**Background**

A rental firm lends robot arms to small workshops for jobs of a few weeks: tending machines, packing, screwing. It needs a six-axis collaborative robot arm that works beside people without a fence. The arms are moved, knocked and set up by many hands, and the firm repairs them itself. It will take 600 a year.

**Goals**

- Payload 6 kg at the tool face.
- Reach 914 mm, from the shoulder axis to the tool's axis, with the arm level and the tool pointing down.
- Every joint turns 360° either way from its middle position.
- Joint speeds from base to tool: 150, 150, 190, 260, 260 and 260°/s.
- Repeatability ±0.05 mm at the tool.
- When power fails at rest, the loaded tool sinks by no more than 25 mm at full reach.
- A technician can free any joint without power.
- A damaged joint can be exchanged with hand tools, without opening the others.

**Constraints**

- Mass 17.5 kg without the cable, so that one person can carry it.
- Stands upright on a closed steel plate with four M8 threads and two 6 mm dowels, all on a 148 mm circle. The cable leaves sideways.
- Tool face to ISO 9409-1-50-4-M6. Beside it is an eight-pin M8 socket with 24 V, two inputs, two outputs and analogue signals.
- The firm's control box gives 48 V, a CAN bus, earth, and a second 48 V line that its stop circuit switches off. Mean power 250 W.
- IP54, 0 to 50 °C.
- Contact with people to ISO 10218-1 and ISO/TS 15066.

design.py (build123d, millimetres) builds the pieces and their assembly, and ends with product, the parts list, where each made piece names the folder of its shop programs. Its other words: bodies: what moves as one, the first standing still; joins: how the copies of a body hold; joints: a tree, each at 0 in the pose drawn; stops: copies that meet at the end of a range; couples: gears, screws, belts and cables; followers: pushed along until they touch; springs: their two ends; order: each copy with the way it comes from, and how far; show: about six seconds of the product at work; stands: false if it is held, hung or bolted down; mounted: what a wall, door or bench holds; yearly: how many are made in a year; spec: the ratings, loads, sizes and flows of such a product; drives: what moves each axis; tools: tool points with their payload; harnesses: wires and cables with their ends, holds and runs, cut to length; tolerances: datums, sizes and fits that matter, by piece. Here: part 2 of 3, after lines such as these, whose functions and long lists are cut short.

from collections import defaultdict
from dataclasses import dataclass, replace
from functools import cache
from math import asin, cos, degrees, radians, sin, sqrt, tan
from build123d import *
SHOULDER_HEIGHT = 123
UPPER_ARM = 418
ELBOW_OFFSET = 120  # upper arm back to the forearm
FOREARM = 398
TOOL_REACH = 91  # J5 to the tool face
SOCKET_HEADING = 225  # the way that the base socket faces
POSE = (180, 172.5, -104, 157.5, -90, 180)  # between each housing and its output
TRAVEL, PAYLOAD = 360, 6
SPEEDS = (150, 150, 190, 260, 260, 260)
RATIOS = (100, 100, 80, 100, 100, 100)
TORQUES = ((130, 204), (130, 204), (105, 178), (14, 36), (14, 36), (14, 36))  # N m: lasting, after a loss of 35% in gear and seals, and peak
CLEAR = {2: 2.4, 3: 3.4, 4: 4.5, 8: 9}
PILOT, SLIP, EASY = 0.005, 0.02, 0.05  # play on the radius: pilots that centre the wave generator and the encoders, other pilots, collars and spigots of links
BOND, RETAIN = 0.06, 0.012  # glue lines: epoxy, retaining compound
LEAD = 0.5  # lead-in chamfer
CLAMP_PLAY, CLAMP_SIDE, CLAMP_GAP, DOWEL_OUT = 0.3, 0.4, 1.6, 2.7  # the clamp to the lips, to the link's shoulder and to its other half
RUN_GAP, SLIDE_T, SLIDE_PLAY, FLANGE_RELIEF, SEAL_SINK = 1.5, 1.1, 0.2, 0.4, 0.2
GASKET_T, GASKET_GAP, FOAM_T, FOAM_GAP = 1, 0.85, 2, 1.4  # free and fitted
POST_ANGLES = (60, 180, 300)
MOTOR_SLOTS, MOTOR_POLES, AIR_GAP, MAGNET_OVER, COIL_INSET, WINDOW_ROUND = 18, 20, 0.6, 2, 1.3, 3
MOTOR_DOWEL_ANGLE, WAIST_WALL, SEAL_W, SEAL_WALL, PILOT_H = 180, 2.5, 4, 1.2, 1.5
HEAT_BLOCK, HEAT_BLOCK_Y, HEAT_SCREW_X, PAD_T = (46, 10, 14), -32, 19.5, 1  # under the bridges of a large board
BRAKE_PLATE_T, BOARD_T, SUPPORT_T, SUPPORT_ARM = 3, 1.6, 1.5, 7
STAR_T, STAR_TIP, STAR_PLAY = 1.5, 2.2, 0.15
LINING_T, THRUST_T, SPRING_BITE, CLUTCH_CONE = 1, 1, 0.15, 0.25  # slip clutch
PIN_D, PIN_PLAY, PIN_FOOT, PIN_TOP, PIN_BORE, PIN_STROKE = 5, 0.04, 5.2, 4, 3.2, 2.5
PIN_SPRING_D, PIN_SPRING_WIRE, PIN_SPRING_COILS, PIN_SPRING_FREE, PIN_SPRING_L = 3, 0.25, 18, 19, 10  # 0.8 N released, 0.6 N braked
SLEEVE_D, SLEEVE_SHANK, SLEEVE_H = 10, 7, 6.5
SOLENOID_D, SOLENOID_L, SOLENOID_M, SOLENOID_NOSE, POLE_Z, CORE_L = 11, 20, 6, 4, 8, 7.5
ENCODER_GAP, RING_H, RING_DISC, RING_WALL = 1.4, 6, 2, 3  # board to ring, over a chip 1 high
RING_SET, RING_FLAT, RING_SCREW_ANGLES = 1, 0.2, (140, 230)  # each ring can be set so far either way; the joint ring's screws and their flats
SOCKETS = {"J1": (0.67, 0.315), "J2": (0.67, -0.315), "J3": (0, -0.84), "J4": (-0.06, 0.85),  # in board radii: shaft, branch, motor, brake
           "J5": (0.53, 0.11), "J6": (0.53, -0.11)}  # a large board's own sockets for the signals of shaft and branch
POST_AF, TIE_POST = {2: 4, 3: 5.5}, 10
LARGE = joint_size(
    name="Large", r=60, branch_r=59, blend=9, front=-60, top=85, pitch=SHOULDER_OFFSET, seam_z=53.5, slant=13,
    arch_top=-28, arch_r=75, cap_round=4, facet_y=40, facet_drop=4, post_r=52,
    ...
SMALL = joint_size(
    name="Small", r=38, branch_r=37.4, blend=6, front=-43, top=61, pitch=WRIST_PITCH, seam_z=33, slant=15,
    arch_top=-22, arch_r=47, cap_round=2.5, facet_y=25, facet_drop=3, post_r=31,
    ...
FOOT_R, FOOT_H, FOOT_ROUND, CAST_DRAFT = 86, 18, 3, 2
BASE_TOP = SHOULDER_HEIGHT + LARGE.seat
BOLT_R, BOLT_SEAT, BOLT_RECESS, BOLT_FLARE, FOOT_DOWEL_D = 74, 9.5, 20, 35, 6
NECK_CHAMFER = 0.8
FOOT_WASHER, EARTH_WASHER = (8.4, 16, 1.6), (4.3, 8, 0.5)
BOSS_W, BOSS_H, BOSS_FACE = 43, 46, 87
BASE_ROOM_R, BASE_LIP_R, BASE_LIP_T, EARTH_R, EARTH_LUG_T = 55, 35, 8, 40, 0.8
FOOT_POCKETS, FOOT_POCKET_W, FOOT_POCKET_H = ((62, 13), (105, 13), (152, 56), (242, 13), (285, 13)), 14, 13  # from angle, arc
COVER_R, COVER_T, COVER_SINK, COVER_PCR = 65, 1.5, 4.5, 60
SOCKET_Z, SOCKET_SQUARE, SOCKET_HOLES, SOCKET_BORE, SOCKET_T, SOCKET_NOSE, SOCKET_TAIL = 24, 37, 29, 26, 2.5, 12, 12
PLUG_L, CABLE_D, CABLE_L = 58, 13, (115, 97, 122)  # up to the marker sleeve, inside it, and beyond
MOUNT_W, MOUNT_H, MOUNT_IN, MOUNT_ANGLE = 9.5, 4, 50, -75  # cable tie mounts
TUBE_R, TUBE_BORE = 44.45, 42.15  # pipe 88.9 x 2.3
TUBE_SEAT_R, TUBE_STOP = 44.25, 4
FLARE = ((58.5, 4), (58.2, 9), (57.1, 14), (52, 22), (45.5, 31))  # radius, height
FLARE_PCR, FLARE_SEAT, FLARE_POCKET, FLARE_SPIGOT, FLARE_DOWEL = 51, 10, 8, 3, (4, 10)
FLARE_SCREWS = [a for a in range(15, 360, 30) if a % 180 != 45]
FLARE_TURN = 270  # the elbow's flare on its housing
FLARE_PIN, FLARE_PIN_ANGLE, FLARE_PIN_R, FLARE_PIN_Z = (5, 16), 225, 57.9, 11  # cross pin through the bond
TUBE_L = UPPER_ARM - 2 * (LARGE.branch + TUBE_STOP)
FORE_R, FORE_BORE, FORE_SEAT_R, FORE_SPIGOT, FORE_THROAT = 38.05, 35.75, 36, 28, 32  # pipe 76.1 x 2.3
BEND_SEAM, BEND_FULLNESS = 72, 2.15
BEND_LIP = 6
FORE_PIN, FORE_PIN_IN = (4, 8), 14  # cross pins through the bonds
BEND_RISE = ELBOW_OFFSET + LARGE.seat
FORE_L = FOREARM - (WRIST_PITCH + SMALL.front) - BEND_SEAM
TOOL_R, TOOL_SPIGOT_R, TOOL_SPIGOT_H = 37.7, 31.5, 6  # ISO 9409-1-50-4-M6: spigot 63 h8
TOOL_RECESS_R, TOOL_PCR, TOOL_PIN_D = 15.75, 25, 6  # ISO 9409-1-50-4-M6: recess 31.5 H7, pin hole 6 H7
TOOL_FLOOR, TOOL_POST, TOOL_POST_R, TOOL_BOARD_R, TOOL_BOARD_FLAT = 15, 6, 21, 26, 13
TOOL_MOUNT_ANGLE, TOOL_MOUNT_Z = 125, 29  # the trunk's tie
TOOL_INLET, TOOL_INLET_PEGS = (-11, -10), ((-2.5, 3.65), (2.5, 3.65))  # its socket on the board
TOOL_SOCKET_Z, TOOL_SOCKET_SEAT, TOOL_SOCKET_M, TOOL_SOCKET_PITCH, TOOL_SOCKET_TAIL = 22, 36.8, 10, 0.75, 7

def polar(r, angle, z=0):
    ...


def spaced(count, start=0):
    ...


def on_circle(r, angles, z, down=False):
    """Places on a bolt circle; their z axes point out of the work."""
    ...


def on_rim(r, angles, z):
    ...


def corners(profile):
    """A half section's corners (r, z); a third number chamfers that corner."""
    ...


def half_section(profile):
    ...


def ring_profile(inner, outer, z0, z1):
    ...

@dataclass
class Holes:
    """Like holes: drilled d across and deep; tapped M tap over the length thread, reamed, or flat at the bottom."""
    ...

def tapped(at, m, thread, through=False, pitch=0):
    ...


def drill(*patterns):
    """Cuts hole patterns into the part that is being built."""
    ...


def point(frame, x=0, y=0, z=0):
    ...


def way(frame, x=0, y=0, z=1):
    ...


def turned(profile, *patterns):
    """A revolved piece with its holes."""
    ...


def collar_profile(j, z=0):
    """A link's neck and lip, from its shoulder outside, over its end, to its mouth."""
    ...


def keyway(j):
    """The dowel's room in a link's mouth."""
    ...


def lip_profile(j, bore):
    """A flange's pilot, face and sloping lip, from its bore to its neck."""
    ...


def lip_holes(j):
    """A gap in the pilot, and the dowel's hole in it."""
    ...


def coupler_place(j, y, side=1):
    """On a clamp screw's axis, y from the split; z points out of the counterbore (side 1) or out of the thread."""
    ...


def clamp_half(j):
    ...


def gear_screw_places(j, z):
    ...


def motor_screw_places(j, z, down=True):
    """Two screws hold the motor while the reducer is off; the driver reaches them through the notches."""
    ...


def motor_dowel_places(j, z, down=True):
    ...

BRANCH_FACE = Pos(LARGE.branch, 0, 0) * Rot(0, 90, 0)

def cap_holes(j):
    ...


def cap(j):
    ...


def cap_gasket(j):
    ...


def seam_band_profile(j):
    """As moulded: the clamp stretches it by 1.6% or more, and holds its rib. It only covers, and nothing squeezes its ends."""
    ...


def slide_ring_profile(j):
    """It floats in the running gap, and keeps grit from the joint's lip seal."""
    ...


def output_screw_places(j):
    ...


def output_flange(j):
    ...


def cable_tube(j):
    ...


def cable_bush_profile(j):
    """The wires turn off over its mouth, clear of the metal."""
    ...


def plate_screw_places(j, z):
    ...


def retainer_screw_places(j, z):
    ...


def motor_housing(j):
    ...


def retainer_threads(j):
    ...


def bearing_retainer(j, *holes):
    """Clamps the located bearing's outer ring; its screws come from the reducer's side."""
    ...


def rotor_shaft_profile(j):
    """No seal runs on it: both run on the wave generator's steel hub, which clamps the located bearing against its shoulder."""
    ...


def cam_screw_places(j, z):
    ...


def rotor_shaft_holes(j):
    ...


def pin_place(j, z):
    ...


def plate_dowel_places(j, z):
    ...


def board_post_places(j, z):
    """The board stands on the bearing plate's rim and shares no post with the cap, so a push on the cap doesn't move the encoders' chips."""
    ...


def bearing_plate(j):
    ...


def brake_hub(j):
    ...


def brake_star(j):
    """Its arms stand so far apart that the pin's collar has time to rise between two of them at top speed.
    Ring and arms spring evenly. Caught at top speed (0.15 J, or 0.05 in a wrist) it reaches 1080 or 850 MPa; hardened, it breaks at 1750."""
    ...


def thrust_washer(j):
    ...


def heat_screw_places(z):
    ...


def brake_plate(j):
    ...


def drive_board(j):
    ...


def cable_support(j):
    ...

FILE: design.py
def circlip(j):
    gap = 0.9 * j.clip_lug
    with BuildPart() as clip:
        with BuildSketch():
            with Locations((0, 0.2 * j.clip_w)):
                Circle(j.clip_groove + 0.8 * j.clip_w)
            with Locations((0, -j.clip_groove)):  # lugs
                Rectangle(3 * gap, 2 * j.clip_lug + 1)
            Circle(j.clip_groove + j.clip_lug, mode=Mode.INTERSECT)
            Circle(j.clip_groove, mode=Mode.SUBTRACT)
            Rectangle(gap, 2 * j.clip_groove, align=(Align.CENTER, Align.MAX), mode=Mode.SUBTRACT)
            down = sqrt((j.clip_groove + j.clip_lug / 2) ** 2 - gap ** 2)
            with Locations((-gap, -down), (gap, -down)):
                Circle(gap / 4, mode=Mode.SUBTRACT)
        extrude(amount=j.clip_t)
    return clip.part


# Each air gap is set by itself, to 0.4 +-0.1. The motor ring is bonded on shims, chosen by a depth gauge from the tops of the board's posts
# (the parts stray by 0.45 at most); the joint ring is slid down on a feeler gauge (0.65 at most) and locked on its flats with 0.05 N m.
def ring_thread(j):
    return tapped(on_rim(j.tube_r + RING_WALL, RING_SCREW_ANGLES, (RING_DISC + RING_H) / 2), 2, RING_WALL + 0.2, through=True)


def encoder_ring(j, bore, *holes):
    """A hub with magnetised tracks on the face at z = 0."""
    hub = bore + RING_WALL
    return turned([(bore, 0, 0.1), (j.ring_r, 0), (j.ring_r, RING_DISC), (hub, RING_DISC), (hub, RING_H), (bore, RING_H, 0.2)], *holes)


def make_brake_solenoid():
    back = POLE_Z + CORE_L + PIN_STROKE
    return turned([(1.03, -SOLENOID_NOSE), (SOLENOID_M / 2, -SOLENOID_NOSE, 0.3), (SOLENOID_M / 2, 0), (SOLENOID_D / 2, 0),
                   (SOLENOID_D / 2, SOLENOID_L, LEAD), (2.03, SOLENOID_L), (2.03, back), (2.8, back), (2.8, POLE_Z), (1.03, POLE_Z)])


def make_brake_plunger():
    """Drawn pulled in, as it is under power. Its tail stands over the board: with the cap off, a finger frees the brake."""
    tip, back, tail = PIN_TOP - PIN_STROKE - BRAKE_PLATE_T - SLEEVE_H, POLE_Z + CORE_L, SOLENOID_L + 3
    return turned([(0, tip), (1, tip, 0.2), (1, POLE_Z), (2.75, POLE_Z), (2.75, back), (2, back), (2, tail, LEAD), (0, tail)])


def standoff_thread(length, m):
    return min(2 * m, length - 1.5)


def standoff(length):
    m = STANDOFFS[length]
    with BuildPart() as post:
        with BuildSketch():
            RegularPolygon(POST_AF[m] / 2, 6, major_radius=False, rotation=30)
        extrude(amount=length)
        Cylinder(m / 2, 2 * m, align=(Align.CENTER, Align.CENTER, Align.MAX))
        drill(Holes([Pos(0, 0, length)], m, standoff_thread(length, m)))
    return post.part


def grommet(j):
    """Its bore grips the trunk."""
    (hole, bore, rim), low, lip = (d / 2 for d in j.grommet), -SUPPORT_T, 1.5
    with BuildPart() as bush:
        with BuildSketch(Plane.XZ) as section:
            with BuildLine():
                Polyline((bore, low - lip), (rim, low - lip), (rim, low), (hole, low), (hole, 0), (rim, 0), (rim, lip), (bore, lip), close=True)
            make_face()
            fillet(section.vertices().group_by(Axis.X)[-1], 0.6)
            fillet(section.vertices().group_by(Axis.X)[0], 0.3)
        revolve(axis=Axis.Z)
    return bush.part


# ---------------------------------------------------------------- base
BASE_OUTPUT = Pos(0, 0, SHOULDER_HEIGHT)
SOCKET_PAD = Pos(BOSS_FACE, 0, SOCKET_Z) * Rot(0, 90, 0)
SOCKET_SCREWS = [Pos(x * SOCKET_HOLES / 2, y * SOCKET_HOLES / 2) for x, y in ((1, 1), (-1, 1), (-1, -1), (1, -1))]
BOLT_ANGLES, COVER_ANGLES = spaced(4, 45), spaced(6, 30)
BOLT_RECESSES = [Rot(0, 0, a) * Pos(BOLT_R + 1, 0) for a in BOLT_ANGLES]
COVER_SCREWS = on_circle(COVER_PCR, COVER_ANGLES, COVER_SINK, down=True)
EARTH_SEAT = on_circle(EARTH_R, [90], BASE_TOP - BASE_LIP_T, down=True)[0]
BASE_HOLES = [
    Holes(on_circle(BOLT_R, BOLT_ANGLES, 0, down=True), CLEAR[8], BOLT_SEAT, through=True),
    Holes(on_circle(BOLT_R, (90, 270), 0, down=True), FOOT_DOWEL_D, FOOT_H, ream=True, through=True),
    tapped(COVER_SCREWS, 3, 6),
    tapped([EARTH_SEAT * Pos(0, 0, -BASE_LIP_T) * Rot(180, 0, 0)], 4, BASE_LIP_T, through=True),
    tapped([SOCKET_PAD * at for at in SOCKET_SCREWS], 3, 6)]


def base_skin(stock=0):
    """Foot, neck and socket boss; stock is what the casting has underneath and on the boss."""
    taper = sin(radians(CAST_DRAFT))
    with BuildPart() as boss:
        with BuildSketch(Plane.YZ.offset(LARGE.r - 10)) as face, Locations((0, -stock)):
            Trapezoid(BOSS_W + 2 * taper * (BOSS_H + stock), BOSS_H + stock, 90 - CAST_DRAFT, align=(Align.CENTER, Align.MIN))
            fillet(face.vertices().group_by(Axis.Y)[-1], FOOT_ROUND)
        extrude(amount=BOSS_FACE + stock - LARGE.r + 10)
    with BuildPart() as skin:
        revolve(half_section([(0, -stock), (FOOT_R + taper * stock, -stock), (FOOT_R - taper * FOOT_H, FOOT_H),
                              (LARGE.r + taper * (BASE_TOP - FOOT_H), FOOT_H), (LARGE.r, BASE_TOP, 0 if stock else NECK_CHAMFER), (0, BASE_TOP)]), Axis.Z)
        fillet(skin.edges().filter_by(GeomType.CIRCLE).filter_by_position(Axis.Z, FOOT_H - 1, FOOT_H + 1), FOOT_ROUND)
        add(boss.part)
        fillet([e for e in skin.edges(Select.NEW) if e.bounding_box().max.Z > 1], FOOT_ROUND - 0.5)  # the boss blends into foot and neck
    return skin.part


def base_room_profile(stock=0):
    taper, lip = sin(radians(CAST_DRAFT)), BASE_TOP - BASE_LIP_T
    return [(0, -stock), (BASE_ROOM_R + taper * stock, -stock), (BASE_ROOM_R - taper * lip, lip, 2), (BASE_LIP_R, lip),
            (BASE_LIP_R - taper * (BASE_LIP_T + stock), BASE_TOP + stock), (0, BASE_TOP + stock)]


def foot_pockets(stock=0):
    with BuildPart() as pockets:
        with BuildSketch(Plane.XY.offset(-stock)):
            for start, arc in FOOT_POCKETS:
                SlotArc(Edge.make_circle(BOLT_R, start_angle=start, end_angle=start + arc), FOOT_POCKET_W + 2 * stock * sin(radians(CAST_DRAFT)))
        extrude(amount=FOOT_POCKET_H + stock, taper=CAST_DRAFT)
        fillet(pockets.edges().group_by(Axis.Z)[-1], 2)
    return pockets.part


def bolt_recess():
    """It widens toward the rim."""
    r, length = BOLT_RECESS / 2, 2 * BOLT_RECESS
    apex, half = -r / sin(radians(BOLT_FLARE)), length * tan(radians(BOLT_FLARE))
    with BuildSketch() as recess:
        Polygon((apex, 0), (apex + length, -half), (apex + length, half), align=None)
        fillet(recess.vertices().sort_by(Axis.X)[0], r)
    return recess.sketch


def make_base():
    with BuildPart() as base:
        add(base_skin())
        revolve(half_section(collar_profile(LARGE, SHOULDER_HEIGHT)), Axis.Z)
        revolve(half_section(base_room_profile()), Axis.Z, mode=Mode.SUBTRACT)
        add(foot_pockets(), mode=Mode.SUBTRACT)
        Cylinder(COVER_R + 0.5, 2 * COVER_SINK, mode=Mode.SUBTRACT)
        add(BASE_OUTPUT * keyway(LARGE), mode=Mode.SUBTRACT)
        with BuildSketch(Plane.XY.offset(BOLT_SEAT)), Locations(*BOLT_RECESSES):
            add(bolt_recess())
        extrude(amount=FOOT_H, mode=Mode.SUBTRACT)
        drill(Holes([SOCKET_PAD], SOCKET_BORE, BOSS_FACE - BASE_ROOM_R + 4), *BASE_HOLES)
    return base.part


def make_base_cover():
    return turned(ring_profile(0, COVER_R, 0, COVER_T), Holes(on_circle(COVER_PCR, COVER_ANGLES, COVER_T), CLEAR[3], COVER_T))


def make_base_gasket():
    return turned(ring_profile(BASE_ROOM_R, COVER_R, 0, GASKET_T), Holes(on_circle(COVER_PCR, COVER_ANGLES, GASKET_T), CLEAR[3], GASKET_T))


def washer(bore, outside, thickness):
    return turned(ring_profile(bore / 2, outside / 2, 0, thickness))


def socket_plate(side, bore):
    with BuildSketch() as plate:
        RectangleRounded(side, side, 3)
        with Locations(*SOCKET_SCREWS):
            Circle(CLEAR[3] / 2, mode=Mode.SUBTRACT)
        Circle(bore / 2, mode=Mode.SUBTRACT)
    return plate.sketch


def make_socket_gasket():
    with BuildPart() as gasket:
        extrude(socket_plate(SOCKET_SQUARE + 3, SOCKET_BORE), GASKET_T)
    return gasket.part


def make_base_socket():
    r, mouth = SOCKET_BORE / 2 - 0.5, SOCKET_T + SOCKET_NOSE
    with BuildPart() as socket:
        extrude(socket_plate(SOCKET_SQUARE, 20), SOCKET_T)
        revolve(half_section([(0, -SOCKET_TAIL), (r, -SOCKET_TAIL, 1), (r, 0), (15, 0), (15, mouth, LEAD), (r, mouth), (r, 4), (0, 4)]), Axis.Z)
    return socket.part


def make_tie_mount():
    """A four-way cradle; z points away from the wall."""
    with BuildPart() as mount:
        Box(MOUNT_W, MOUNT_W, MOUNT_H, align=(Align.CENTER, Align.CENTER, Align.MIN))
        with Locations((0, 0, SMALL.mouth_r)):  # its flat foot is drawn with the bed of glue that fits it to a bore
            Cylinder(SMALL.mouth_r, 2 * MOUNT_W, rotation=(0, 90, 0), mode=Mode.INTERSECT)
        with Locations((0, 0, MOUNT_H / 2)):
            Box(MOUNT_W, 3.5, 1.6, mode=Mode.SUBTRACT)
            Box(3.5, MOUNT_W, 1.6, mode=Mode.SUBTRACT)
    return mount.part


def make_cable_plug():
    mouth, clamp = SOCKET_T + SOCKET_NOSE, PLUG_L - 8
    with BuildPart() as plug:
        revolve(half_section([(0, 4), (12.3, 4), (12.3, mouth), (15, mouth), (15, 4), (17, 4, LEAD), (17, 19, 1), (14, 19), (14, 21), (15, 21),
                              (14.5, 41, 1.5), (11.5, 41), (11.5, 45), (13, 45, LEAD), (13, PLUG_L - 3, 1), (9, PLUG_L - 3), (9, PLUG_L, 1),
                              (0, PLUG_L)]), Axis.Z)
        with BuildSketch(Plane.XY.offset(6)), PolarLocations(18.5, 12):  # grip flutes of the coupling ring
            Circle(2.4)
        extrude(amount=11, mode=Mode.SUBTRACT)
        with BuildSketch(Plane.XY.offset(45)), PolarLocations(14, 10):  # and of the clamp nut
            Circle(1.9)
        extrude(amount=10, mode=Mode.SUBTRACT)
        with Locations((0, 0, clamp)):  # cable clamp with its two screws
            Box(30, 9, 7)
        with Locations((12, 0, clamp), (-12, 0, clamp)):
            Cylinder(2.7, 15, rotation=(90, 0, 0))
    return plug.part


LABEL_ARC, LABEL_H, LABEL_T, LABEL_Z = 100, 52, 0.2, -31


def make_rating_label():
    with BuildPart() as label:
        revolve(half_section(ring_profile(LARGE.r, LARGE.r + LABEL_T, 0, LABEL_H)), Axis.Z, LABEL_ARC)
    return label.part


# ---------------------------------------------------------------- links
# A cross pin, pressed in while the epoxy is wet, clocks and locks each of the four bonds
FLARE_H = FLARE[-1][1]
FLARE_PIN_AT = on_rim(FLARE_PIN_R, [FLARE_PIN_ANGLE], FLARE_PIN_Z)[0]
FLARE_PIN_HOLE = Holes([FLARE_PIN_AT * Pos(0, 0, 1)], FLARE_PIN[0], FLARE_PIN[1], ream=True, through=True)
UPPER_TUBE_HOLES = Holes([on_rim(TUBE_R, [FLARE_PIN_ANGLE], z)[0] for z in (FLARE_PIN_Z - TUBE_STOP, TUBE_L + TUBE_STOP - FLARE_PIN_Z)],
                         FLARE_PIN[0], 3, ream=True, through=True)
FORE_TUBE_HOLES = Holes([on_rim(FORE_R, [180], z)[0] for z in (FORE_PIN_IN, FORE_L - FORE_PIN_IN)], FORE_PIN[0], 3, ream=True, through=True)
FLARE_HOLES = [Holes(on_circle(FLARE_PCR, FLARE_SCREWS, FLARE_H), FLARE_POCKET, FLARE_H - FLARE_SEAT, flat=True),
               Holes(on_circle(FLARE_PCR, FLARE_SCREWS, 0, down=True), CLEAR[4], FLARE_SEAT, through=True),
               Holes(on_circle(FLARE_PCR, [0], 0, down=True), FLARE_DOWEL[0], FLARE_DOWEL[1] / 2 + 2, ream=True)]
FLARE_REST = [FLARE[-1], (TUBE_SEAT_R, FLARE_H, 0.3), (TUBE_SEAT_R, TUBE_STOP), (TUBE_BORE, TUBE_STOP), (TUBE_BORE, -FLARE_SPIGOT, LEAD),
              (LARGE.mouth_r - EASY, -FLARE_SPIGOT, LEAD), (LARGE.mouth_r - EASY, 0), (LARGE.branch_r, 0, 0.3), (LARGE.branch_r, 3), FLARE[0]]


def make_tube_flare():
    with BuildPart() as flare:
        with BuildSketch(Plane.XZ):
            with BuildLine():
                Spline(*FLARE)
                Polyline(*corners(FLARE_REST))
            make_face()
        revolve(axis=Axis.Z)
        drill(*FLARE_HOLES, FLARE_PIN_HOLE)
    return flare.part


def upper_tube_profile():
    seat, depth = TUBE_SEAT_R - BOND, FLARE_H - TUBE_STOP + 0.3
    return [(TUBE_BORE, 0), (seat, 0, LEAD), (seat, depth), (TUBE_R, depth + 0.5), (TUBE_R, TUBE_L - depth - 0.5), (seat, TUBE_L - depth),
            (seat, TUBE_L, LEAD), (TUBE_BORE, TUBE_L)]


def make_upper_tube():
    return turned(upper_tube_profile(), UPPER_TUBE_HOLES)


BEND_OUTPUT = Pos(0, 0, ELBOW_OFFSET)
BEND_END = Pos(BEND_SEAM, 0, 0) * Rot(0, 90, 0)
BEND_PIN_HOLE = Holes([BEND_END * FORE_TUBE_HOLES.at[0]], *FORE_PIN, ream=True, through=True)


def bend_body(walls):
    """Round sections that fan about the inside of the elbow, from the J3 collar to the forearm, each made smaller by its wall."""
    start = LARGE.r - 0.5
    with BuildPart() as body:
        for k, wall in enumerate(walls):
            turn = radians(90 * k / (len(walls) - 1))
            c, s = abs(cos(turn)), sin(turn)
            near, far = (((c / (BEND_SEAM + side * start)) ** n + (s / (BEND_RISE + side * FORE_R)) ** n) ** (-1 / n)
                         for side, n in ((-1, 2), (1, BEND_FULLNESS)))
            middle = (near + far) / 2
            with BuildSketch(Plane((BEND_SEAM - middle * c, 0, BEND_RISE - middle * s), x_dir=(c, 0, s), z_dir=(s, 0, -c))):
                Circle((far - near) / 2 - wall)
        loft()
    return body.part


BEND_WALLS = (4, 4, 4, 4, 4, 5, FORE_R - FORE_THROAT)


def bend_room(stock=0, reach=40):
    lip = BEND_RISE - BEND_LIP
    with BuildPart() as room:
        add(bend_body(BEND_WALLS))
        revolve(half_section(ring_profile(0, LARGE.r, lip, BEND_RISE + 1)), Axis.Z, mode=Mode.SUBTRACT)
        revolve(half_section(ring_profile(0, LARGE.mouth_r - stock, lip - 2, BEND_RISE + reach)), Axis.Z)
        extrude(room.faces().filter_by(Plane.YZ).sort_by(Axis.X)[-1], FORE_SPIGOT + reach)
    return room.part


def make_elbow_bend():
    seat = FORE_SEAT_R - BOND
    with BuildPart() as bend:
        add(bend_body((0,) * len(BEND_WALLS)))
        revolve(half_section(collar_profile(LARGE, ELBOW_OFFSET)), Axis.Z)
        add(BEND_END * turned([(0, 0), (seat, 0), (seat, FORE_SPIGOT, LEAD), (0, FORE_SPIGOT)]))
        add(bend_room(), mode=Mode.SUBTRACT)
        add(BEND_OUTPUT * keyway(LARGE), mode=Mode.SUBTRACT)
        drill(BEND_PIN_HOLE)
    return bend.part


def forearm_tube_profile():
    depth = FORE_SPIGOT + 1
    return [(FORE_SEAT_R, 0, LEAD), (FORE_R, 0, 0.4), (FORE_R, FORE_L, 0.4), (FORE_SEAT_R, FORE_L, 0.3), (FORE_SEAT_R, FORE_L - depth),
            (FORE_BORE, FORE_L - depth - 1), (FORE_BORE, depth + 1), (FORE_SEAT_R, depth)]


def make_forearm_tube():
    return turned(forearm_tube_profile(), FORE_TUBE_HOLES)


def forearm_end_profile():
    """It is bonded into the tube, and shows the J4 housing the lip of an output flange."""
    j, seat, face = SMALL, FORE_SEAT_R - BOND, SMALL.clamp_face + CLAMP_SIDE
    bore, floor, end = j.dowel_r - j.dowel[0], j.front + 3, j.front + FORE_SPIGOT
    return [*lip_profile(j, bore), (j.neck_r, face), (FORE_R, face), (FORE_R, j.front), (seat, j.front), (seat, end, LEAD),
            (FORE_THROAT + 1, end, LEAD), (FORE_THROAT + 1, floor + 3), (bore, floor)]


FOREARM_END_HOLES = [*(replace(holes, through=False) for holes in lip_holes(SMALL)),
                     Holes(on_rim(FORE_R, [0], SMALL.front + FORE_PIN_IN), *FORE_PIN, ream=True, through=True)]


def make_forearm_end_ring():
    return turned(forearm_end_profile(), *FOREARM_END_HOLES)


# ---------------------------------------------------------------- tool flange
TOOL_POSTS = on_circle(TOOL_POST_R, (90, 180, 270), TOOL_FLOOR)
TOOL_BOARD_HOLES = Holes([Pos(0, 0, BOARD_T - TOOL_FLOOR) * at for at in TOOL_POSTS], 3.2, BOARD_T)
TOOL_SOCKET = on_rim(TOOL_SOCKET_SEAT, [0], TOOL_SOCKET_Z)[0]
TOOL_HOLES = [
    tapped(on_circle(TOOL_PCR, spaced(4, 45), 0, down=True), 6, 9),
    Holes(on_circle(TOOL_PCR, [0], 0, down=True), TOOL_PIN_D, 8, ream=True),
    tapped(TOOL_POSTS, 3, 7),
    Holes(on_rim(TOOL_R, [0], TOOL_SOCKET_Z), 15, TOOL_R - TOOL_SOCKET_SEAT, flat=True),
    tapped([TOOL_SOCKET], TOOL_SOCKET_M, TOOL_SOCKET_SEAT - SMALL.mouth_r + 0.6, through=True, pitch=TOOL_SOCKET_PITCH)]


def tool_flange_profile():
    shoulder = TOOL_REACH + SMALL.seat
    return [(0, TOOL_SPIGOT_H), (TOOL_RECESS_R, TOOL_SPIGOT_H), (TOOL_RECESS_R, 0, LEAD), (TOOL_SPIGOT_R, 0, LEAD), (TOOL_SPIGOT_R, TOOL_SPIGOT_H),
            (TOOL_R, TOOL_SPIGOT_H, 1), (TOOL_R, shoulder, 0.3), *collar_profile(SMALL, TOOL_REACH)[:-1],
            (SMALL.mouth_r, TOOL_FLOOR), (0, TOOL_FLOOR)]


def make_tool_flange():
    with BuildPart() as flange:
        revolve(half_section(tool_flange_profile()), Axis.Z)
        add(Pos(0, 0, TOOL_REACH) * keyway(SMALL), mode=Mode.SUBTRACT)
        drill(*TOOL_HOLES)
    return flange.part


def tool_board_outline():
    with BuildSketch() as outline:
        Circle(TOOL_BOARD_R)
        split(bisect_by=Plane.YZ.offset(TOOL_BOARD_FLAT), keep=Keep.BOTTOM)
    return outline.sketch


def make_tool_board():
    with BuildPart() as board:
        extrude(tool_board_outline(), BOARD_T)
        drill(TOOL_BOARD_HOLES, Holes([Pos(*TOOL_INLET, BOARD_T) * Pos(peg) for peg in TOOL_INLET_PEGS], 1.7, BOARD_T))
    return board.part


def make_tool_socket():
    """M8, eight contacts, with its dust cap screwed on."""
    r = TOOL_SOCKET_M / 2
    return turned([(0, -TOOL_SOCKET_TAIL), (r, -TOOL_SOCKET_TAIL, LEAD), (r, 0), (7, 0), (7, 3, LEAD), (5, 3), (5, 5), (6.5, 5, LEAD),
                   (6.5, 14, 1.2), (0, 14)])


# ---------------------------------------------------------------- the joint pieces in their two sizes
def make_large_cap():
    return cap(LARGE)


def make_small_cap():
    return cap(SMALL)


def make_large_cap_gasket():
    return cap_gasket(LARGE)


def make_small_cap_gasket():
    return cap_gasket(SMALL)


def make_large_seam_band():
    return turned(seam_band_profile(LARGE))


def make_small_seam_band():
    return turned(seam_band_profile(SMALL))


def make_large_slide_ring():
    return turned(slide_ring_profile(LARGE))


def make_small_slide_ring():
    return turned(slide_ring_profile(SMALL))


def make_large_output_flange():
    return output_flange(LARGE)


def make_small_output_flange():
    return output_flange(SMALL)


def make_large_cable_tube():
    return cable_tube(LARGE)


def make_small_cable_tube():
    return cable_tube(SMALL)


def make_large_clamp_half():
    return clamp_half(LARGE)


def make_small_clamp_half():
    return clamp_half(SMALL)


def make_large_cable_bush():
    return turned(cable_bush_profile(LARGE))


def make_small_cable_bush():
    return turned(cable_bush_profile(SMALL))


def make_large_bearing_retainer():
    return bearing_retainer(LARGE, retainer_threads(LARGE))


def make_small_bearing_retainer():
    return bearing_retainer(SMALL, retainer_threads(SMALL))


def make_large_motor_housing():
    return motor_housing(LARGE)


def make_small_motor_housing():
    return motor_housing(SMALL)


def make_large_rotor_shaft():
    return turned(rotor_shaft_profile(LARGE), *rotor_shaft_holes(LARGE))


def make_small_rotor_shaft():
    return turned(rotor_shaft_profile(SMALL), *rotor_shaft_holes(SMALL))


def make_large_bearing_plate():
    return bearing_plate(LARGE)


def make_small_bearing_plate():
    return bearing_plate(SMALL)


def make_large_brake_hub():
    return brake_hub(LARGE)


def make_small_brake_hub():
    return brake_hub(SMALL)


def make_large_brake_star():
    return brake_star(LARGE)


def make_small_brake_star():
    return brake_star(SMALL)


def make_large_thrust_washer():
    return thrust_washer(LARGE)


def make_small_thrust_washer():
    return thrust_washer(SMALL)


def make_large_brake_plate():
    return brake_plate(LARGE)


def make_small_brake_plate():
    return brake_plate(SMALL)


def make_large_drive_board():
    return drive_board(LARGE)


def make_small_drive_board():
    return drive_board(SMALL)


def make_large_cable_support():
    return cable_support(LARGE)


def make_small_cable_support():
    return cable_support(SMALL)


# ---------------------------------------------------------------- standard fasteners
SCREWS = {
    "Large reducer screw, thread lock": ("ISO4762", 4, 35), "Small reducer screw, thread lock": ("ISO4762", 3, 25),
    "Large output screw, thread lock": ("ISO4762", 4, 12), "Small output screw, thread lock": ("ISO4762", 3, 10),
    "Large cam screw, thread lock": ("ISO4762", 3, 8), "Small cam screw, thread lock": ("ISO4762", 2, 6),
    "Large plate screw, thread lock": ("ISO4762", 3, 20), "Small plate screw, thread lock": ("ISO4762", 2, 16),
    "Large motor screw, thread lock": ("ISO4762", 3, 12), "Small motor screw, thread lock": ("ISO4762", 2, 10),
    "Large coupling screw, thread lock": ("ISO4762", *LARGE.coupler), "Small coupling screw, thread lock": ("ISO4762", *SMALL.coupler),
    "Large retainer screw, thread lock": LARGE.short_screw, "Small retainer screw, thread lock": SMALL.short_screw,
    "Large board screw, thread lock": LARGE.short_screw, "Small board screw, thread lock": SMALL.short_screw,
    "Heat block screw, thread lock": ("ISO7380", 3, 8), "Ring screw, thread lock": ("ISO4026", 2, 3),
    "Flare screw, thread lock": ("ISO4762", 4, 16), "Cap screw, nylon patch": ("ISO4762", 3, 6),
    "Socket screw": ("ISO7380", 3, 8), "Cover screw": ("ISO7380", 3, 6),
    "Board screw": ("ISO7380", 3, 5), "Earth screw": ("ISO4762", 4, 8),
    "Foot bolt": ("ISO4762", 8, 20)}
STANDOFFS = {**dict.fromkeys((TOOL_POST, TIE_POST, *LARGE.posts, *SMALL.posts), 3), **{j.board_post: j.cam_m for j in (LARGE, SMALL)}}  # length: thread
DOWELS = {"Large dowel": LARGE.dowel, "Small dowel": SMALL.dowel, "Forearm dowel": SMALL.dowel, "Flare dowel": FLARE_DOWEL,
          "Large plate dowel": LARGE.plate_dowel, "Small plate dowel": SMALL.plate_dowel, "Flare pin": FLARE_PIN, "Forearm pin": FORE_PIN}
HEADS = {("ISO4762", 2): (3.8, 2, 1.5), ("ISO4762", 3): (5.5, 3, 2.5), ("ISO4762", 4): (7, 4, 3), ("ISO4762", 8): (13, 8, 6),
         ("ISO7380", 3): (5.7, 1.65, 2), ("ISO7045", 2): (4, 1.6, 2), ("ISO4026", 2): (2, 2, 0.9)}  # diameter, height, key

def screw(standard, m, length):
    d, high, key = HEADS[standard, m]
    head = {"ISO4762": [(m / 2, 0), (d / 2, 0), (d / 2, high, m / 10), (0, high)],
            "ISO7380": [(m / 2, 0), (d / 2, 0), (d / 2, 0.2 * high), (0.42 * d, 0.65 * high), (0.27 * d, high), (0, high)],
            "ISO7045": [(m / 2, 0), (d / 2, 0), (d / 2, 0.45 * high), (0.3 * d, high), (0, high)],
            "ISO4026": [(m / 2, 0), (0, 0)]}[standard]
    with BuildPart() as piece:
        revolve(half_section([(0, -length), (m / 2, -length, m / 10), *head]), Axis.Z)
        with BuildSketch(Plane.XY.offset(head[-1][1])):
            if standard == "ISO7045":
                Rectangle(key, key / 4)
                Rectangle(key / 4, key)
            else:
                RegularPolygon(key / 2, 6, major_radius=False)
        extrude(amount=-0.55 * high, mode=Mode.SUBTRACT)
    return piece.part


def dowel_pin(d, length):
    return turned([(0, 0), (d / 2, 0, 0.3), (d / 2, length, 0.3), (0, length)])


def dowel_place(j):
    return Pos(j.dowel_r, 0, j.mate - DOWEL_OUT)


# ---------------------------------------------------------------- frames: HOUSING[k] and OUTPUT[k] share joint k's axis
BENCH = SCREWS["Foot bolt"][2] - BOLT_SEAT - FOOT_WASHER[2]  # the mounting face lies this far above the tips of the foot bolts
BASE = Pos(0, 0, BENCH) * Rot(0, 0, SOCKET_HEADING)
SIZES = (LARGE, LARGE, LARGE, SMALL, SMALL, SMALL)
OUTPUT = [BASE * BASE_OUTPUT]
HOUSING = [OUTPUT[0] * Rot(0, 0, POSE[0])]
OUTPUT.append(HOUSING[0] * LARGE.next)
HOUSING.append(OUTPUT[1] * Rot(0, 0, POSE[1]))
HOUSING.append(HOUSING[1] * Pos(UPPER_ARM, 0, 0) * Rot(0, 0, 180))
OUTPUT.append(HOUSING[2] * Rot(0, 0, POSE[2]))
BEND = OUTPUT[2] * BEND_OUTPUT.inverse()
HOUSING.append(BEND * Pos(FOREARM, 0, 0) * Rot(0, 180, 0))
for angle in POSE[3:5]:
    OUTPUT.append(HOUSING[-1] * Rot(0, 0, angle))
    HOUSING.append(OUTPUT[-1] * SMALL.next.inverse())
OUTPUT.append(HOUSING[5] * Rot(0, 0, POSE[5]))
FOREARM_END = HOUSING[3] * SMALL.next
TOOL = OUTPUT[5] * Pos(0, 0, -TOOL_REACH)
FLARES = (HOUSING[1] * BRANCH_FACE, HOUSING[2] * BRANCH_FACE * Rot(0, 0, FLARE_TURN))
SOCKET = BASE * SOCKET_PAD * Pos(0, 0, GASKET_GAP)
UPPER_TUBE, FORE_TUBE = FLARES[0] * Pos(0, 0, TUBE_STOP), BEND * BEND_END
MOUNTS = [BASE * Rot(0, 0, MOUNT_ANGLE) * Pos(BASE_ROOM_R, 0, 0) * Rot(0, -90 - CAST_DRAFT, 0) * Pos(SOCKET_Z, 0, 0),
          *(tube * Pos(bore, 0, z) * Rot(0, -90, 0) for tube, bore, length in ((UPPER_TUBE, TUBE_BORE, TUBE_L), (FORE_TUBE, FORE_BORE, FORE_L))
            for z in (MOUNT_IN, length - MOUNT_IN)),
          TOOL * Rot(0, 0, TOOL_MOUNT_ANGLE) * Pos(SMALL.mouth_r, 0, TOOL_MOUNT_Z) * Rot(0, -90, 0)]

# ---------------------------------------------------------------- copies, bodies, joins and the order of assembly
LINKS = ("base", "shoulder", "upper arm", "forearm", "wrist 1", "wrist 2", "tool")
AXES = ("J1 base", "J2 shoulder", "J3 elbow", "J4 wrist", "J5 wrist", "J6 wrist")
CARRIED = (True, True, False, False, False, False)  # J1 and J2 stand on their outputs, and their housings turn
TWISTED_BRANCH = (True, False, False, False, True, True)  # the next joint twists the trunk in this branch, so a post holds it; links hold theirs
PLACES, BODIES = defaultdict(list), {link: [] for link in LINKS}
JOINS, JOINTS, COUPLES, DRIVES, STOPS, FOLLOWERS, SPRINGS = [], [], [], [], [], [], []


def put(piece, body, *places):
    """Adds copies of a piece to a body, and gives their names."""
    names = [f"{piece}-{len(PLACES[piece]) + k + 1}" for k in range(len(places))]
    PLACES[piece] += places
    BODIES.setdefault(body, []).extend(names)
    return names


def join(copies, to, how):
    JOINS.extend([copy, to[0], how] for copy in copies)
    return copies


def step(copies, frame, travel):
    """The copies come along the frame's z axis, from the side that travel's sign gives."""
    return {"put": copies, "from": way(frame, z=1 if travel > 0 else -1), "travel": abs(travel)}


def sideways(piece, body, frame, r, angles, z, lift):
    """Steps for screws under an overhang: each comes in from the side, and then down its hole."""
    return [{"put": put(piece, body, frame * at), "path": [way(frame, z=lift), way(frame, *polar(2 * r, angle))]}
            for angle, at in zip(angles, on_circle(r, angles, z))]


def group(name, first, *steps):
    return {"group": name, "steps": [{"put": first}, *steps]}


def joint_module(k):
    """Places joint k's pieces, and gives its named copies with the steps that build it on the bench."""
    j, at, out, axis = SIZES[k], HOUSING[k], OUTPUT[k], AXES[k]
    case, output = (LINKS[k + 1], LINKS[k]) if CARRIED[k] else (LINKS[k], LINKS[k + 1])
    rotor, clutch, pin_body, core_body = (f"{axis} {name}" for name in ("rotor", "brake star", "brake pin", "brake plunger"))
    gear = "Elbow" if k == 2 else j.name

    def on_axis(piece, body, z=0):
        return put(f"{j.name} {piece}", body, (out if body == output else at) * Pos(0, 0, z))

    def in_case(piece, places):
        return put(piece, case, *[at * p for p in places])

    def posts(level, z):
        return in_case(f"Standoff {j.posts[level]}", on_circle(j.post_r, POST_ANGLES, z))

    housing = put(("Base joint housing", "Arm joint housing", "Arm joint housing", "Wrist housing")[min(k, 3)], case, at)
    can, shaft, plate = on_axis("motor housing", case), on_axis("rotor shaft", rotor), on_axis("bearing plate", case)
    motor_at = at * Pos(0, 0, j.stack) * Rot(0, 0, 180 / MOTOR_SLOTS)
    stack, magnets = join(put(f"{j.name} motor stator", case, motor_at), can, "glue"), join(on_axis("motor rotor", rotor, j.stack), shaft, "glue")
    front, rear = (join(on_axis("bearing inner ring", rotor, z), shaft, "press") + on_axis("bearing outer ring", case, z)
                   for z in (j.front_bearing, j.rear_bearing))
    join(front[1:], can, "glue")  # the located bearing: both its rings are clamped against the wave generator's thrust
    shaft_end, deck_top, far = j.shaft_end, j.deck, 2 * j.top
    tail = join(on_axis("tube bearing outer ring", rotor, shaft_end - j.tail_w), shaft, "glue") + on_axis("tube bearing inner ring", output, shaft_end - j.tail_w)
    solenoid_at, spring_at = at * pin_place(j, j.solenoid), at * pin_place(j, j.pin_floor)
    solenoid, plunger = put("Brake solenoid", case, solenoid_at), put("Brake plunger", core_body, solenoid_at)
    pin, spring = put("Brake pin", pin_body, at * pin_place(j, j.catch)), put("Brake spring", case, spring_at)
    deck = on_axis("brake plate", case, j.brake_plate)
    tie_post = in_case(f"Standoff {TIE_POST}", on_circle(j.post_r, [j.tie_angle] * TWISTED_BRANCH[k], deck_top))
    spline, cam = put(f"{gear} circular spline", output, out), put(f"{gear} wave generator", rotor, at)
    reducer = put(f"{gear} crossed roller race", case, at) + put(f"{gear} flexspline", case, at) + spline + cam
    flange, coils, board = on_axis("output flange", output), put(f"{j.name} motor windings", case, motor_at), on_axis("drive board", case, j.board)
    tube = put(f"{j.name} cable tube", output, at)
    support, bush = on_axis("cable support", case, j.support), on_axis("grommet", case, j.support + SUPPORT_T)
    hub, star, thrust = join(on_axis("brake hub", rotor), shaft, "press"), on_axis("brake star", clutch, j.star), on_axis("thrust washer", rotor, j.thrust)
    linings = [join(on_axis("friction ring", rotor, z), backing, "glue") for z, backing in ((j.star - LINING_T, hub), (j.star + STAR_T, thrust))]
    ring_screws = [at * Pos(0, 0, j.joint_ring) * p * Pos(0, 0, -RING_FLAT) for p in ring_thread(j).at]
    cooling, padding = [], []
    if j is LARGE:
        block = in_case("Heat block", [Pos(0, 0, deck_top)])
        cooling = [step(block, at, 20), step(in_case("Heat block screw, thread lock", heat_screw_places(j.brake_plate)), at, -20)]
        padding = [step(join(in_case("Thermal pad", [Pos(0, 0, j.board - PAD_T)]), block, "glue"), at, j.top)]

    steps = [
        group(f"{axis} rotor set", shaft, step(magnets, at, far), step(rear, at, j.top), step(tail, at, 20)),
        group(f"{axis} pressure plate", thrust, step(linings[1], at, -10)),
        group(f"{axis} brake deck", deck, step(join(in_case("Brake sleeve", [pin_place(j, deck_top)]), deck, "press"), at, 20), *cooling),
        group(f"{axis} motor", can,
              step(front, at, j.top),
              step(on_axis("bearing retainer", case, j.retainer), at, j.top),
              step(in_case(f"{j.name} retainer screw, thread lock", retainer_screw_places(j, j.ledge_back - j.floor_t)), at, -20),
              step(join(in_case(f"{j.name} dowel", motor_dowel_places(j, j.motor_dowel, down=False)), can, "press"), at, -20),
              step(stack + coils, at, j.top),
              step([f"@{axis} rotor set"], at, far),  # a sleeve in the seal's seat backs the inner ring
              step(join(on_axis("grease seal", case, j.seal), can, "press"), at, -20),
              step(on_axis("preload spring", case, j.spring), at, j.top),
              step(plate, at, j.top),
              step(join(in_case(f"{j.name} plate dowel", plate_dowel_places(j, j.plate_dowel_foot)), plate, "press"), at, 30),
              step(spring, at, 40),
              step(pin, at, 40),
              step(hub, at, j.top),
              step(linings[0], at, j.top),
              step(star, at, j.top),
              step([f"@{axis} pressure plate"], at, j.top),
              step(on_axis("clutch spring", rotor, j.thrust + THRUST_T), at, j.top),
              step(join(on_axis("circlip", rotor, j.clip), hub, "snap"), at, j.top),
              step([f"@{axis} brake deck"], at, j.top),
              step(in_case(f"{j.name} plate screw, thread lock", plate_screw_places(j, deck_top)), at, 30),
              step(in_case(f"Standoff {j.board_post}", board_post_places(j, j.brake_plate)), at, 30),
              step(on_axis("ring shim", rotor, j.shim), at, 40),
              step(join(put(f"{j.name} motor encoder ring", rotor, at * Pos(0, 0, j.motor_ring + RING_H) * Rot(0, 180, 0)), shaft, "glue"), at, 40),
              step(solenoid + plunger, at, 30),
              *[step(tie_post, at, 30)] * TWISTED_BRANCH[k]),
        group(f"{axis} output", flange,
              step(join(put(f"{j.name} grease seal", output, out * Pos(0, 0, j.front + PILOT_H) * Rot(180, 0, 0)), flange, "press"), at, 20),
              step(join(tube, flange, "press"), at, -far),
              step(join(on_axis("cable bush", output), tube, "press"), at, -20),
              step(join(put(f"{j.name} dowel", output, out * dowel_place(j)), flange, "press"), at, -20)),
        group(f"{axis} cable guide", support, step(join(bush, support, "snap"), at, 10)),
        group(axis, housing,
              step([f"@{axis} motor"], at, far),
              step(in_case(f"{j.name} motor screw, thread lock", motor_screw_places(j, j.ledge_back + j.can_flange_t, down=False)), at, far),
              step(reducer, at, -j.top),
              step(in_case(f"{j.name} reducer screw, thread lock", gear_screw_places(j, j.ledge - j.race_l)), at, -j.top),
              step(put(f"{j.name} cam screw, thread lock", rotor, *[at * p for p in cam_screw_places(j, j.front + j.cam_depth)]), at, -30),
              step(join(on_axis("joint seal", case, j.front + SEAL_SINK), housing, "press"), at, -30),
              step(on_axis("slide ring", output), at, -30),
              step([f"@{axis} output"], at, -far),
              step(put(f"{j.name} output screw, thread lock", output, *[out * p for p in output_screw_places(j)]), at, -30),
              *padding,
              step(board, at, j.top),
              step(in_case(f"{j.name} board screw, thread lock", board_post_places(j, j.board + BOARD_T)), at, 40),
              step(put(f"{j.name} joint encoder ring", output, at * Pos(0, 0, j.joint_ring)), at, 40),
              *(step(put("Ring screw, thread lock", output, p), p, 6) for p in ring_screws),
              step(posts(0, deck_top), at, j.top),
              step([f"@{axis} cable guide"], at, 40),
              step(posts(1, j.support + SUPPORT_T), at, 40))]

    sense = 1 if CARRIED[k] else -1
    line, lift = {"type": "hinge", "at": point(at), "axis": way(at, z=sense)}, {"type": "slide", "at": point(spring_at), "axis": way(at), "range": [0, PIN_STROKE]}
    JOINTS.append({"name": axis, "on": LINKS[k], "moves": LINKS[k + 1], **line, "range": [-TRAVEL, TRAVEL]})
    JOINTS.append({"name": rotor, "on": case, "moves": rotor, **line})
    # The star turns with the rotor, and slips on its hub only when the risen pin stops one of its arms
    JOINTS.append({"name": clutch, "on": rotor, "moves": clutch, **line, "holds_by": linings[1] + star})
    JOINTS.append({"name": core_body, "on": case, "moves": core_body, **lift, "holds_by": solenoid + plunger})
    JOINTS.append({"name": pin_body, "on": case, "moves": pin_body, **lift})
    FOLLOWERS.append({"joint": pin_body, "between": pin + plunger, "toward": 1})
    SPRINGS.append({"copy": spring[0], "from": [case, point(spring_at)], "to": [pin_body, point(spring_at, z=PIN_SPRING_L)]})
    STOPS.extend({"joint": core_body, "at": end, "between": plunger + solenoid} for end in (0, PIN_STROKE))
    COUPLES.append({"follows": rotor, "drive": axis, "ratio": -sense * (RATIOS[k] + 1), "between": cam + spline, "unit": True})
    DRIVES.append({"joint": axis, "by": stack + magnets, "rated": TORQUES[k][0], "peak": TORQUES[k][1], "speed": SPEEDS[k], "brake": True})
    return {"steps": steps, "housing": housing[0], "board": board[0], "can": can[0], "coils": coils[0],
            "solenoid": solenoid[0], "grommet": bush[0], "tie post": tie_post, "flange": flange[0]}


def coupling(j, frame, body, link, flange):
    """Steps that close a clamp over the lips of link and flange, and stretch the band over it."""
    sides = [frame * Rot(0, 0, angle) for angle in spaced(2)]
    halves = put(f"{j.name} clamp half", body, *sides)
    for lip in (link, flange):
        join(halves, [lip], "clamp")
    screws = [at * coupler_place(j, j.coupler_at[1]) for at in sides]
    # The band is opened, and stretched over the limb
    return [*(step([half], at, 2 * j.r) for half, at in zip(halves, screws)),
            *(step(put(f"{j.name} coupling screw, thread lock", body, at), at, 40) for at in screws),
            {"put": put(f"{j.name} seam band", body, frame), "in_place": "opened"}]


def output_coupling(k, link):
    return coupling(SIZES[k], OUTPUT[k], LINKS[k + 1 - CARRIED[k]], link, MODULES[k]["flange"])


def closing(k):
    """Steps that close joint k; the gasket's adhesive back keeps it in the cap."""
    j, at, body = SIZES[k], HOUSING[k], LINKS[k + CARRIED[k]]
    lid, gasket = put(f"{j.name} cap", body, at), put(f"{j.name} cap gasket", body, at * j.seam.location * Pos(0, 0, FOAM_GAP - FOAM_T))
    return [group(f"{AXES[k]} lid", lid, step(join(gasket, lid, "glue"), at, -j.top)),
            step([f"@{AXES[k]} lid"], at, j.top),
            step(put("Cap screw, nylon patch", body, *[at * p for p in cap_holes(j).at]), at, 20)]


def cross_pin(piece, body, mouth, *through):
    """The step that presses a pin in until it is flush."""
    pin = put(piece, body, mouth * Pos(0, 0, -DOWELS[piece][1] - 0.1))
    for part in through:
        join(pin, part, "press")
    return step(pin, mouth, 30)


def base_steps():
    base, under = put("Base", "base", BASE), BASE * SOCKET_PAD * Pos(0, 0, (GASKET_GAP - GASKET_T) / 2)
    return [{"put": base},
            step(put("Socket gasket", "base", under), SOCKET, 20),
            step(put("Base socket", "base", SOCKET), SOCKET, 40),
            step(put("Socket screw", "base", *[SOCKET * at * Pos(0, 0, SOCKET_T) for at in SOCKET_SCREWS]), SOCKET, 30),
            step(join(put("Tie mount", "base", MOUNTS[0]), base, "glue"), BASE, -40),
            step(put("Earth washer", "base", BASE * EARTH_SEAT), BASE, -60),
            step(put("Earth screw", "base", BASE * EARTH_SEAT * Pos(0, 0, EARTH_LUG_T + EARTH_WASHER[2])), BASE, -60)]


def upper_link_steps():
    tube = put("Upper tube", "upper arm", UPPER_TUBE)
    steps = [step(join(put("Tie mount", "upper arm", *MOUNTS[1:3]), tube, "glue"), UPPER_TUBE, TUBE_L)]
    for at in FLARES:
        flare = join(put("Tube flare", "upper arm", at), tube, "glue")
        dowel = put("Flare dowel", "upper arm", at * Pos(FLARE_PCR, 0, 1 - FLARE_DOWEL[1] / 2))
        steps += [step(flare, at, -50), cross_pin("Flare pin", "upper arm", at * FLARE_PIN_AT, flare, tube), step(join(dowel, flare, "press"), at, -20)]
    return group("upper link", tube, *steps)


def flare_screws(at):
    return sideways("Flare screw, thread lock", "upper arm", at, FLARE_PCR, FLARE_SCREWS, FLARE_SEAT, 50)


def fore_link_steps():
    bend, tube = put("Elbow bend", "forearm", BEND), put("Forearm tube", "forearm", FORE_TUBE)
    end = put("Forearm end ring", "forearm", FOREARM_END)
    return group("fore link", tube, step(join(put("Tie mount", "forearm", *MOUNTS[3:5]), tube, "glue"), FORE_TUBE, FORE_L),
                 step(join(bend, tube, "glue"), FORE_TUBE, -50), step(join(end, tube, "glue"), FOREARM_END, -50),
                 *(cross_pin("Forearm pin", "forearm", FORE_TUBE * at, tube, part) for at, part in zip(FORE_TUBE_HOLES.at, (bend, end))))


def tool_steps():
    board, flange = Pos(0, 0, TOOL_POST), put("Tool flange", "tool", TOOL)
    return group("tool head", flange,
                 step(put("Tool socket", "tool", TOOL * TOOL_SOCKET), TOOL * TOOL_SOCKET, 20),
                 step(put(f"Standoff {TOOL_POST}", "tool", *[TOOL * at for at in TOOL_POSTS]), TOOL, 50),
                 step(put("Tool board", "tool", TOOL * Pos(0, 0, TOOL_FLOOR) * board), TOOL, 40),
                 step(put("Board screw", "tool", *[TOOL * at * board * Pos(0, 0, BOARD_T) for at in TOOL_POSTS]), TOOL, 40),
                 step(join(put("Tie mount", "tool", MOUNTS[5]), flange, "glue"), TOOL, 40))


MODULES = [joint_module(k) for k in range(6)]
ORDER = [
    *base_steps(),
    *MODULES[0]["steps"], step([f"@{AXES[0]}"], OUTPUT[0], 30), *output_coupling(0, "Base-1"),
    *MODULES[1]["steps"], step([f"@{AXES[1]}"], OUTPUT[1], 30), *output_coupling(1, MODULES[0]["housing"]),
    upper_link_steps(), step(["@upper link"], FLARES[0], 30), *flare_screws(FLARES[0]),
    *MODULES[2]["steps"], step([f"@{AXES[2]}"], FLARES[0], 30), *flare_screws(FLARES[1]),
    fore_link_steps(), step(["@fore link"], OUTPUT[2], -30), *output_coupling(2, "Elbow bend-1"),
    step(join(put("Forearm dowel", "forearm", FOREARM_END * dowel_place(SMALL)), ["Forearm end ring-1"], "press"), FOREARM_END, -20),
    *MODULES[3]["steps"], step([f"@{AXES[3]}"], FOREARM_END, -30), *coupling(SMALL, FOREARM_END, "forearm", MODULES[3]["housing"], "Forearm end ring-1"),
    *MODULES[4]["steps"], step([f"@{AXES[4]}"], OUTPUT[3], -30), *output_coupling(3, MODULES[4]["housing"]),
    *MODULES[5]["steps"], step([f"@{AXES[5]}"], OUTPUT[4], -30), *output_coupling(4, MODULES[5]["housing"]),
    tool_steps(), step(["@tool head"], OUTPUT[5], -30), *output_coupling(5, "Tool flange-1"),
    *(s for k in range(6) for s in closing(k)),
    step(put("Base gasket", "base", BASE * Pos(0, 0, COVER_SINK - (GASKET_GAP + GASKET_T) / 2)), BASE, -20),
    step(put("Base cover", "base", BASE * Pos(0, 0, COVER_SINK - GASKET_GAP - COVER_T)), BASE, -20),
    step(put("Cover screw", "base", *[BASE * at * Pos(0, 0, GASKET_GAP + COVER_T) for at in COVER_SCREWS]), BASE, -20),
    step(join(put("Rating label", "shoulder", HOUSING[0] * Rot(0, 0, 180 - LABEL_ARC / 2) * Pos(0, 0, LABEL_Z)), [MODULES[0]["housing"]], "glue"), SOCKET, 30),
    *sideways("Foot washer", "base", BASE, BOLT_R, BOLT_ANGLES, BOLT_SEAT, 30),
    *sideways("Foot bolt", "base", BASE, BOLT_R, BOLT_ANGLES, BOLT_SEAT + FOOT_WASHER[2], 30),
    step(put("Cable plug", "base", SOCKET), SOCKET, 30)]

# ---------------------------------------------------------------- wiring
# Rails: +48V from the control box, behind its contactors and a 6.3 A electronic breaker that passes 15 A for a second: 5 A lasting, by the
#   arm cable and then from drive to drive, on AWG20 (8.8 A) or more to J4, and from there on two AWG26 a pole (6.6 A), each with a contact
#   of its own. The box's brake chopper lies on the arm's side of the contactors.
#   SAFE, 48 V and 0.4 A, from ahead of the contactors, behind a 1 A fuse and both contacts of the safety relay, on AWG26.
#   Each board makes its own 5 V and 3.3 V; the tool board, behind a 1.5 A fuse, also makes 24 V, 0.8 A for the tool socket.
# Bus: a CAN pair runs with the rails, and ends in 120 ohms on the tool board. In the arm cable it is a screened twisted pair of 120 ohms;
#   the screen lies under the plug's cable clamp, and is earthed through the shells at both ends.
# Motors: the joint's own three-phase bridge, plug J3. A large one takes 11 A lasting and 17 A peak; its plug and those of its supply bear 15 and 30.
# Brakes: between SAFE and a low-side switch on the same board, plug J4. No motor can feed SAFE. The 24 V coil gets the
#   full 48 V for 0.1 s (0.25 A, one joint after another) while the motor unloads the star: 2 N cold and 1.3 N warm against the spring's 0.6.
#   It is then pulsed down to 0.75 W.
# Encoders: two chips on the drive board read the motor ring and the joint ring; they need no cable. Two dowels centre the board, and after a
#   change of board the joint is zeroed again. Drive and control box each keep the zero, with the count of turns, which the brake holds without power.
# Stop: the button on the pendant halts the drives; 0.5 s later the safety relay opens SAFE and the contactors. Without SAFE the pins catch
#   and every gate driver loses its enable, whatever the controllers do.
# Earth: from the base socket to a screw in the base.
# Each trunk is held on both sides of its joint; between the holds its fine-stranded wires lie loose, so that each twists by itself.
#   A full turn falls on 151 mm between grommet and bush in a large joint, and on 103 in a wrist: 2380 and 3500 degrees a metre,
#   where AWG20 and AWG26 bear 2550 and 3950.
HEAVY, LIGHT, SIGNAL = (f"AWG{gauge} flex PTFE" for gauge in (18, 20, 26))
TRUNK_PINS = {"+48V": (1, 5), "GND": (2, 6), "CANH": (4,), "CANL": (8,), "SAFE": (3,)}  # where one socket takes all five
POWER_PINS, SIGNAL_PINS = {"+48V": (2,), "GND": (1,)}, {"CANH": (1,), "CANL": (2,), "SAFE": (3,)}
TOOL_PINS = {"+48V": (1, 4), "GND": (2, 5), "CANH": (3,), "CANL": (6,)}
INLET_CORES = {"+48V": "red 2.5 mm2", "GND": "black 2.5 mm2", "CANH": "white 0.34 mm2", "CANL": "blue 0.34 mm2", "SAFE": "orange 0.5 mm2",
               "PE": "green-yellow 2.5 mm2"}  # in the order of the base socket's pins
TRUNK_L = {"base": 258, "shoulder": 202, "upper arm": 125, "elbow": 318, "forearm": 158, "wrist": 143, "tool": 154, "tool tail": 17}  # free lengths
BRANCH_L = {"Large": (68, 75), "Small": (45,)}  # from the notch to each plug
INLET_L, EARTH_L, TOOL_LEADS_L = 90, 95, 35


def pins(end, numbers):
    return {net: [f"{end}.{pin}" for pin in contacts] for net, contacts in numbers.items()}


def plugs(k, end):
    """The ends of a trunk on joint k's board, with their pins."""
    return {end: POWER_PINS, f"{end} signals": SIGNAL_PINS} if SIZES[k] is LARGE else {end: TRUNK_PINS}


def drive_pins(k, end):
    return {net: pin for name, numbers in plugs(k, end).items() for net, pin in pins(name, numbers).items()}


def trunk_wires(a, b, gauge, amps, supply="+48V"):
    """amps: in each supply wire; the poles are doubled where both ends have two contacts for them."""
    lines = {"+48V": (f"{gauge} red", amps), "GND": (f"{gauge} black", amps), "CANH": (f"{SIGNAL} white", 0.05), "CANL": (f"{SIGNAL} blue", 0.05),
             "SAFE": (f"{SIGNAL} orange", 0.4)}
    return [[net.replace("+48V", supply), *ends, *lines[net]] for net in b for ends in zip(a[net], b[net])]


def twisted(*via):
    return {"via": list(via), "cover": "twisted"}  # the supply pair and the CAN pair are each twisted by themselves


def socket_end(k, ref, **words):
    return {"board": MODULES[k]["board"], "ref": ref, **words}


def loop_top(k, ref, start):
    """The top of the loop under the cap, from a place (x, y) over to a socket."""
    j = SIZES[k]
    return point(HOUSING[k], *((a + b * j.board_r) / 2 for a, b in zip(start, SOCKETS[ref])), j.top - j.cap_wall - 6)


def shaft_side(k, **words):
    """Joint k's end of a trunk that leaves by the hollow shaft: its plugs, its hold, the runs between them, and the way out."""
    j, at, refs = SIZES[k], HOUSING[k], dict(zip(plugs(k, "shaft"), ("J1", "J5")))
    return ({end: socket_end(k, ref, fitted_in_place=True, keyed="both trunk sockets have the same pins", **words) for end, ref in refs.items()},
            {"grommet": {"by": MODULES[k]["grommet"], "at": point(at, z=j.support + SUPPORT_T / 2), "along": way(at), **words}},
            [twisted(end, length, loop_top(k, ref, (0, 0)), "grommet") for (end, ref), length in zip(refs.items(), j.loop_l)],
            [point(at, z=j.board), point(at, z=j.tube_mouth)])


def branch_side(k, name="branch", **words):
    """Joint k's end of a trunk that comes in by the branch: its plugs, its tie or fork, the runs between them, and the way in."""
    j, at, refs = SIZES[k], HOUSING[k], dict(zip(plugs(k, name), ("J2", "J6")))
    x, y, z = Vector(polar(j.post_r, j.tie_angle, j.brake_plate + BRAKE_PLATE_T + TIE_POST / 2)) + (1.5, 5)
    mouth, notch, fork = point(at, j.branch - 3), point(at, x, y, z), f"{name} notch"
    ends = {end: socket_end(k, ref, keyed="both trunk sockets have the same pins", **words) for end, ref in refs.items()}
    tails = [[point(at, x, y, j.board + 8), loop_top(k, ref, (x, y)), end] for end, ref in refs.items()]
    if len(tails) == 1 and not TWISTED_BRANCH[k]:
        return ends, {}, [], [mouth, notch, *tails[0]]
    hold = {"tie": post for post in MODULES[k]["tie post"]} | {"at": notch, "along": way(at)}
    return ends, {fork: hold}, [twisted(fork, length, *tail) for tail, length in zip(tails, BRANCH_L[j.name])], [mouth, fork]


def tied(k, across=False):
    return {"tie": f"Tie mount-{k + 1}", "at": point(MOUNTS[k], z=MOUNT_H + 2.5), "along": way(MOUNTS[k], not across, across, 0)}
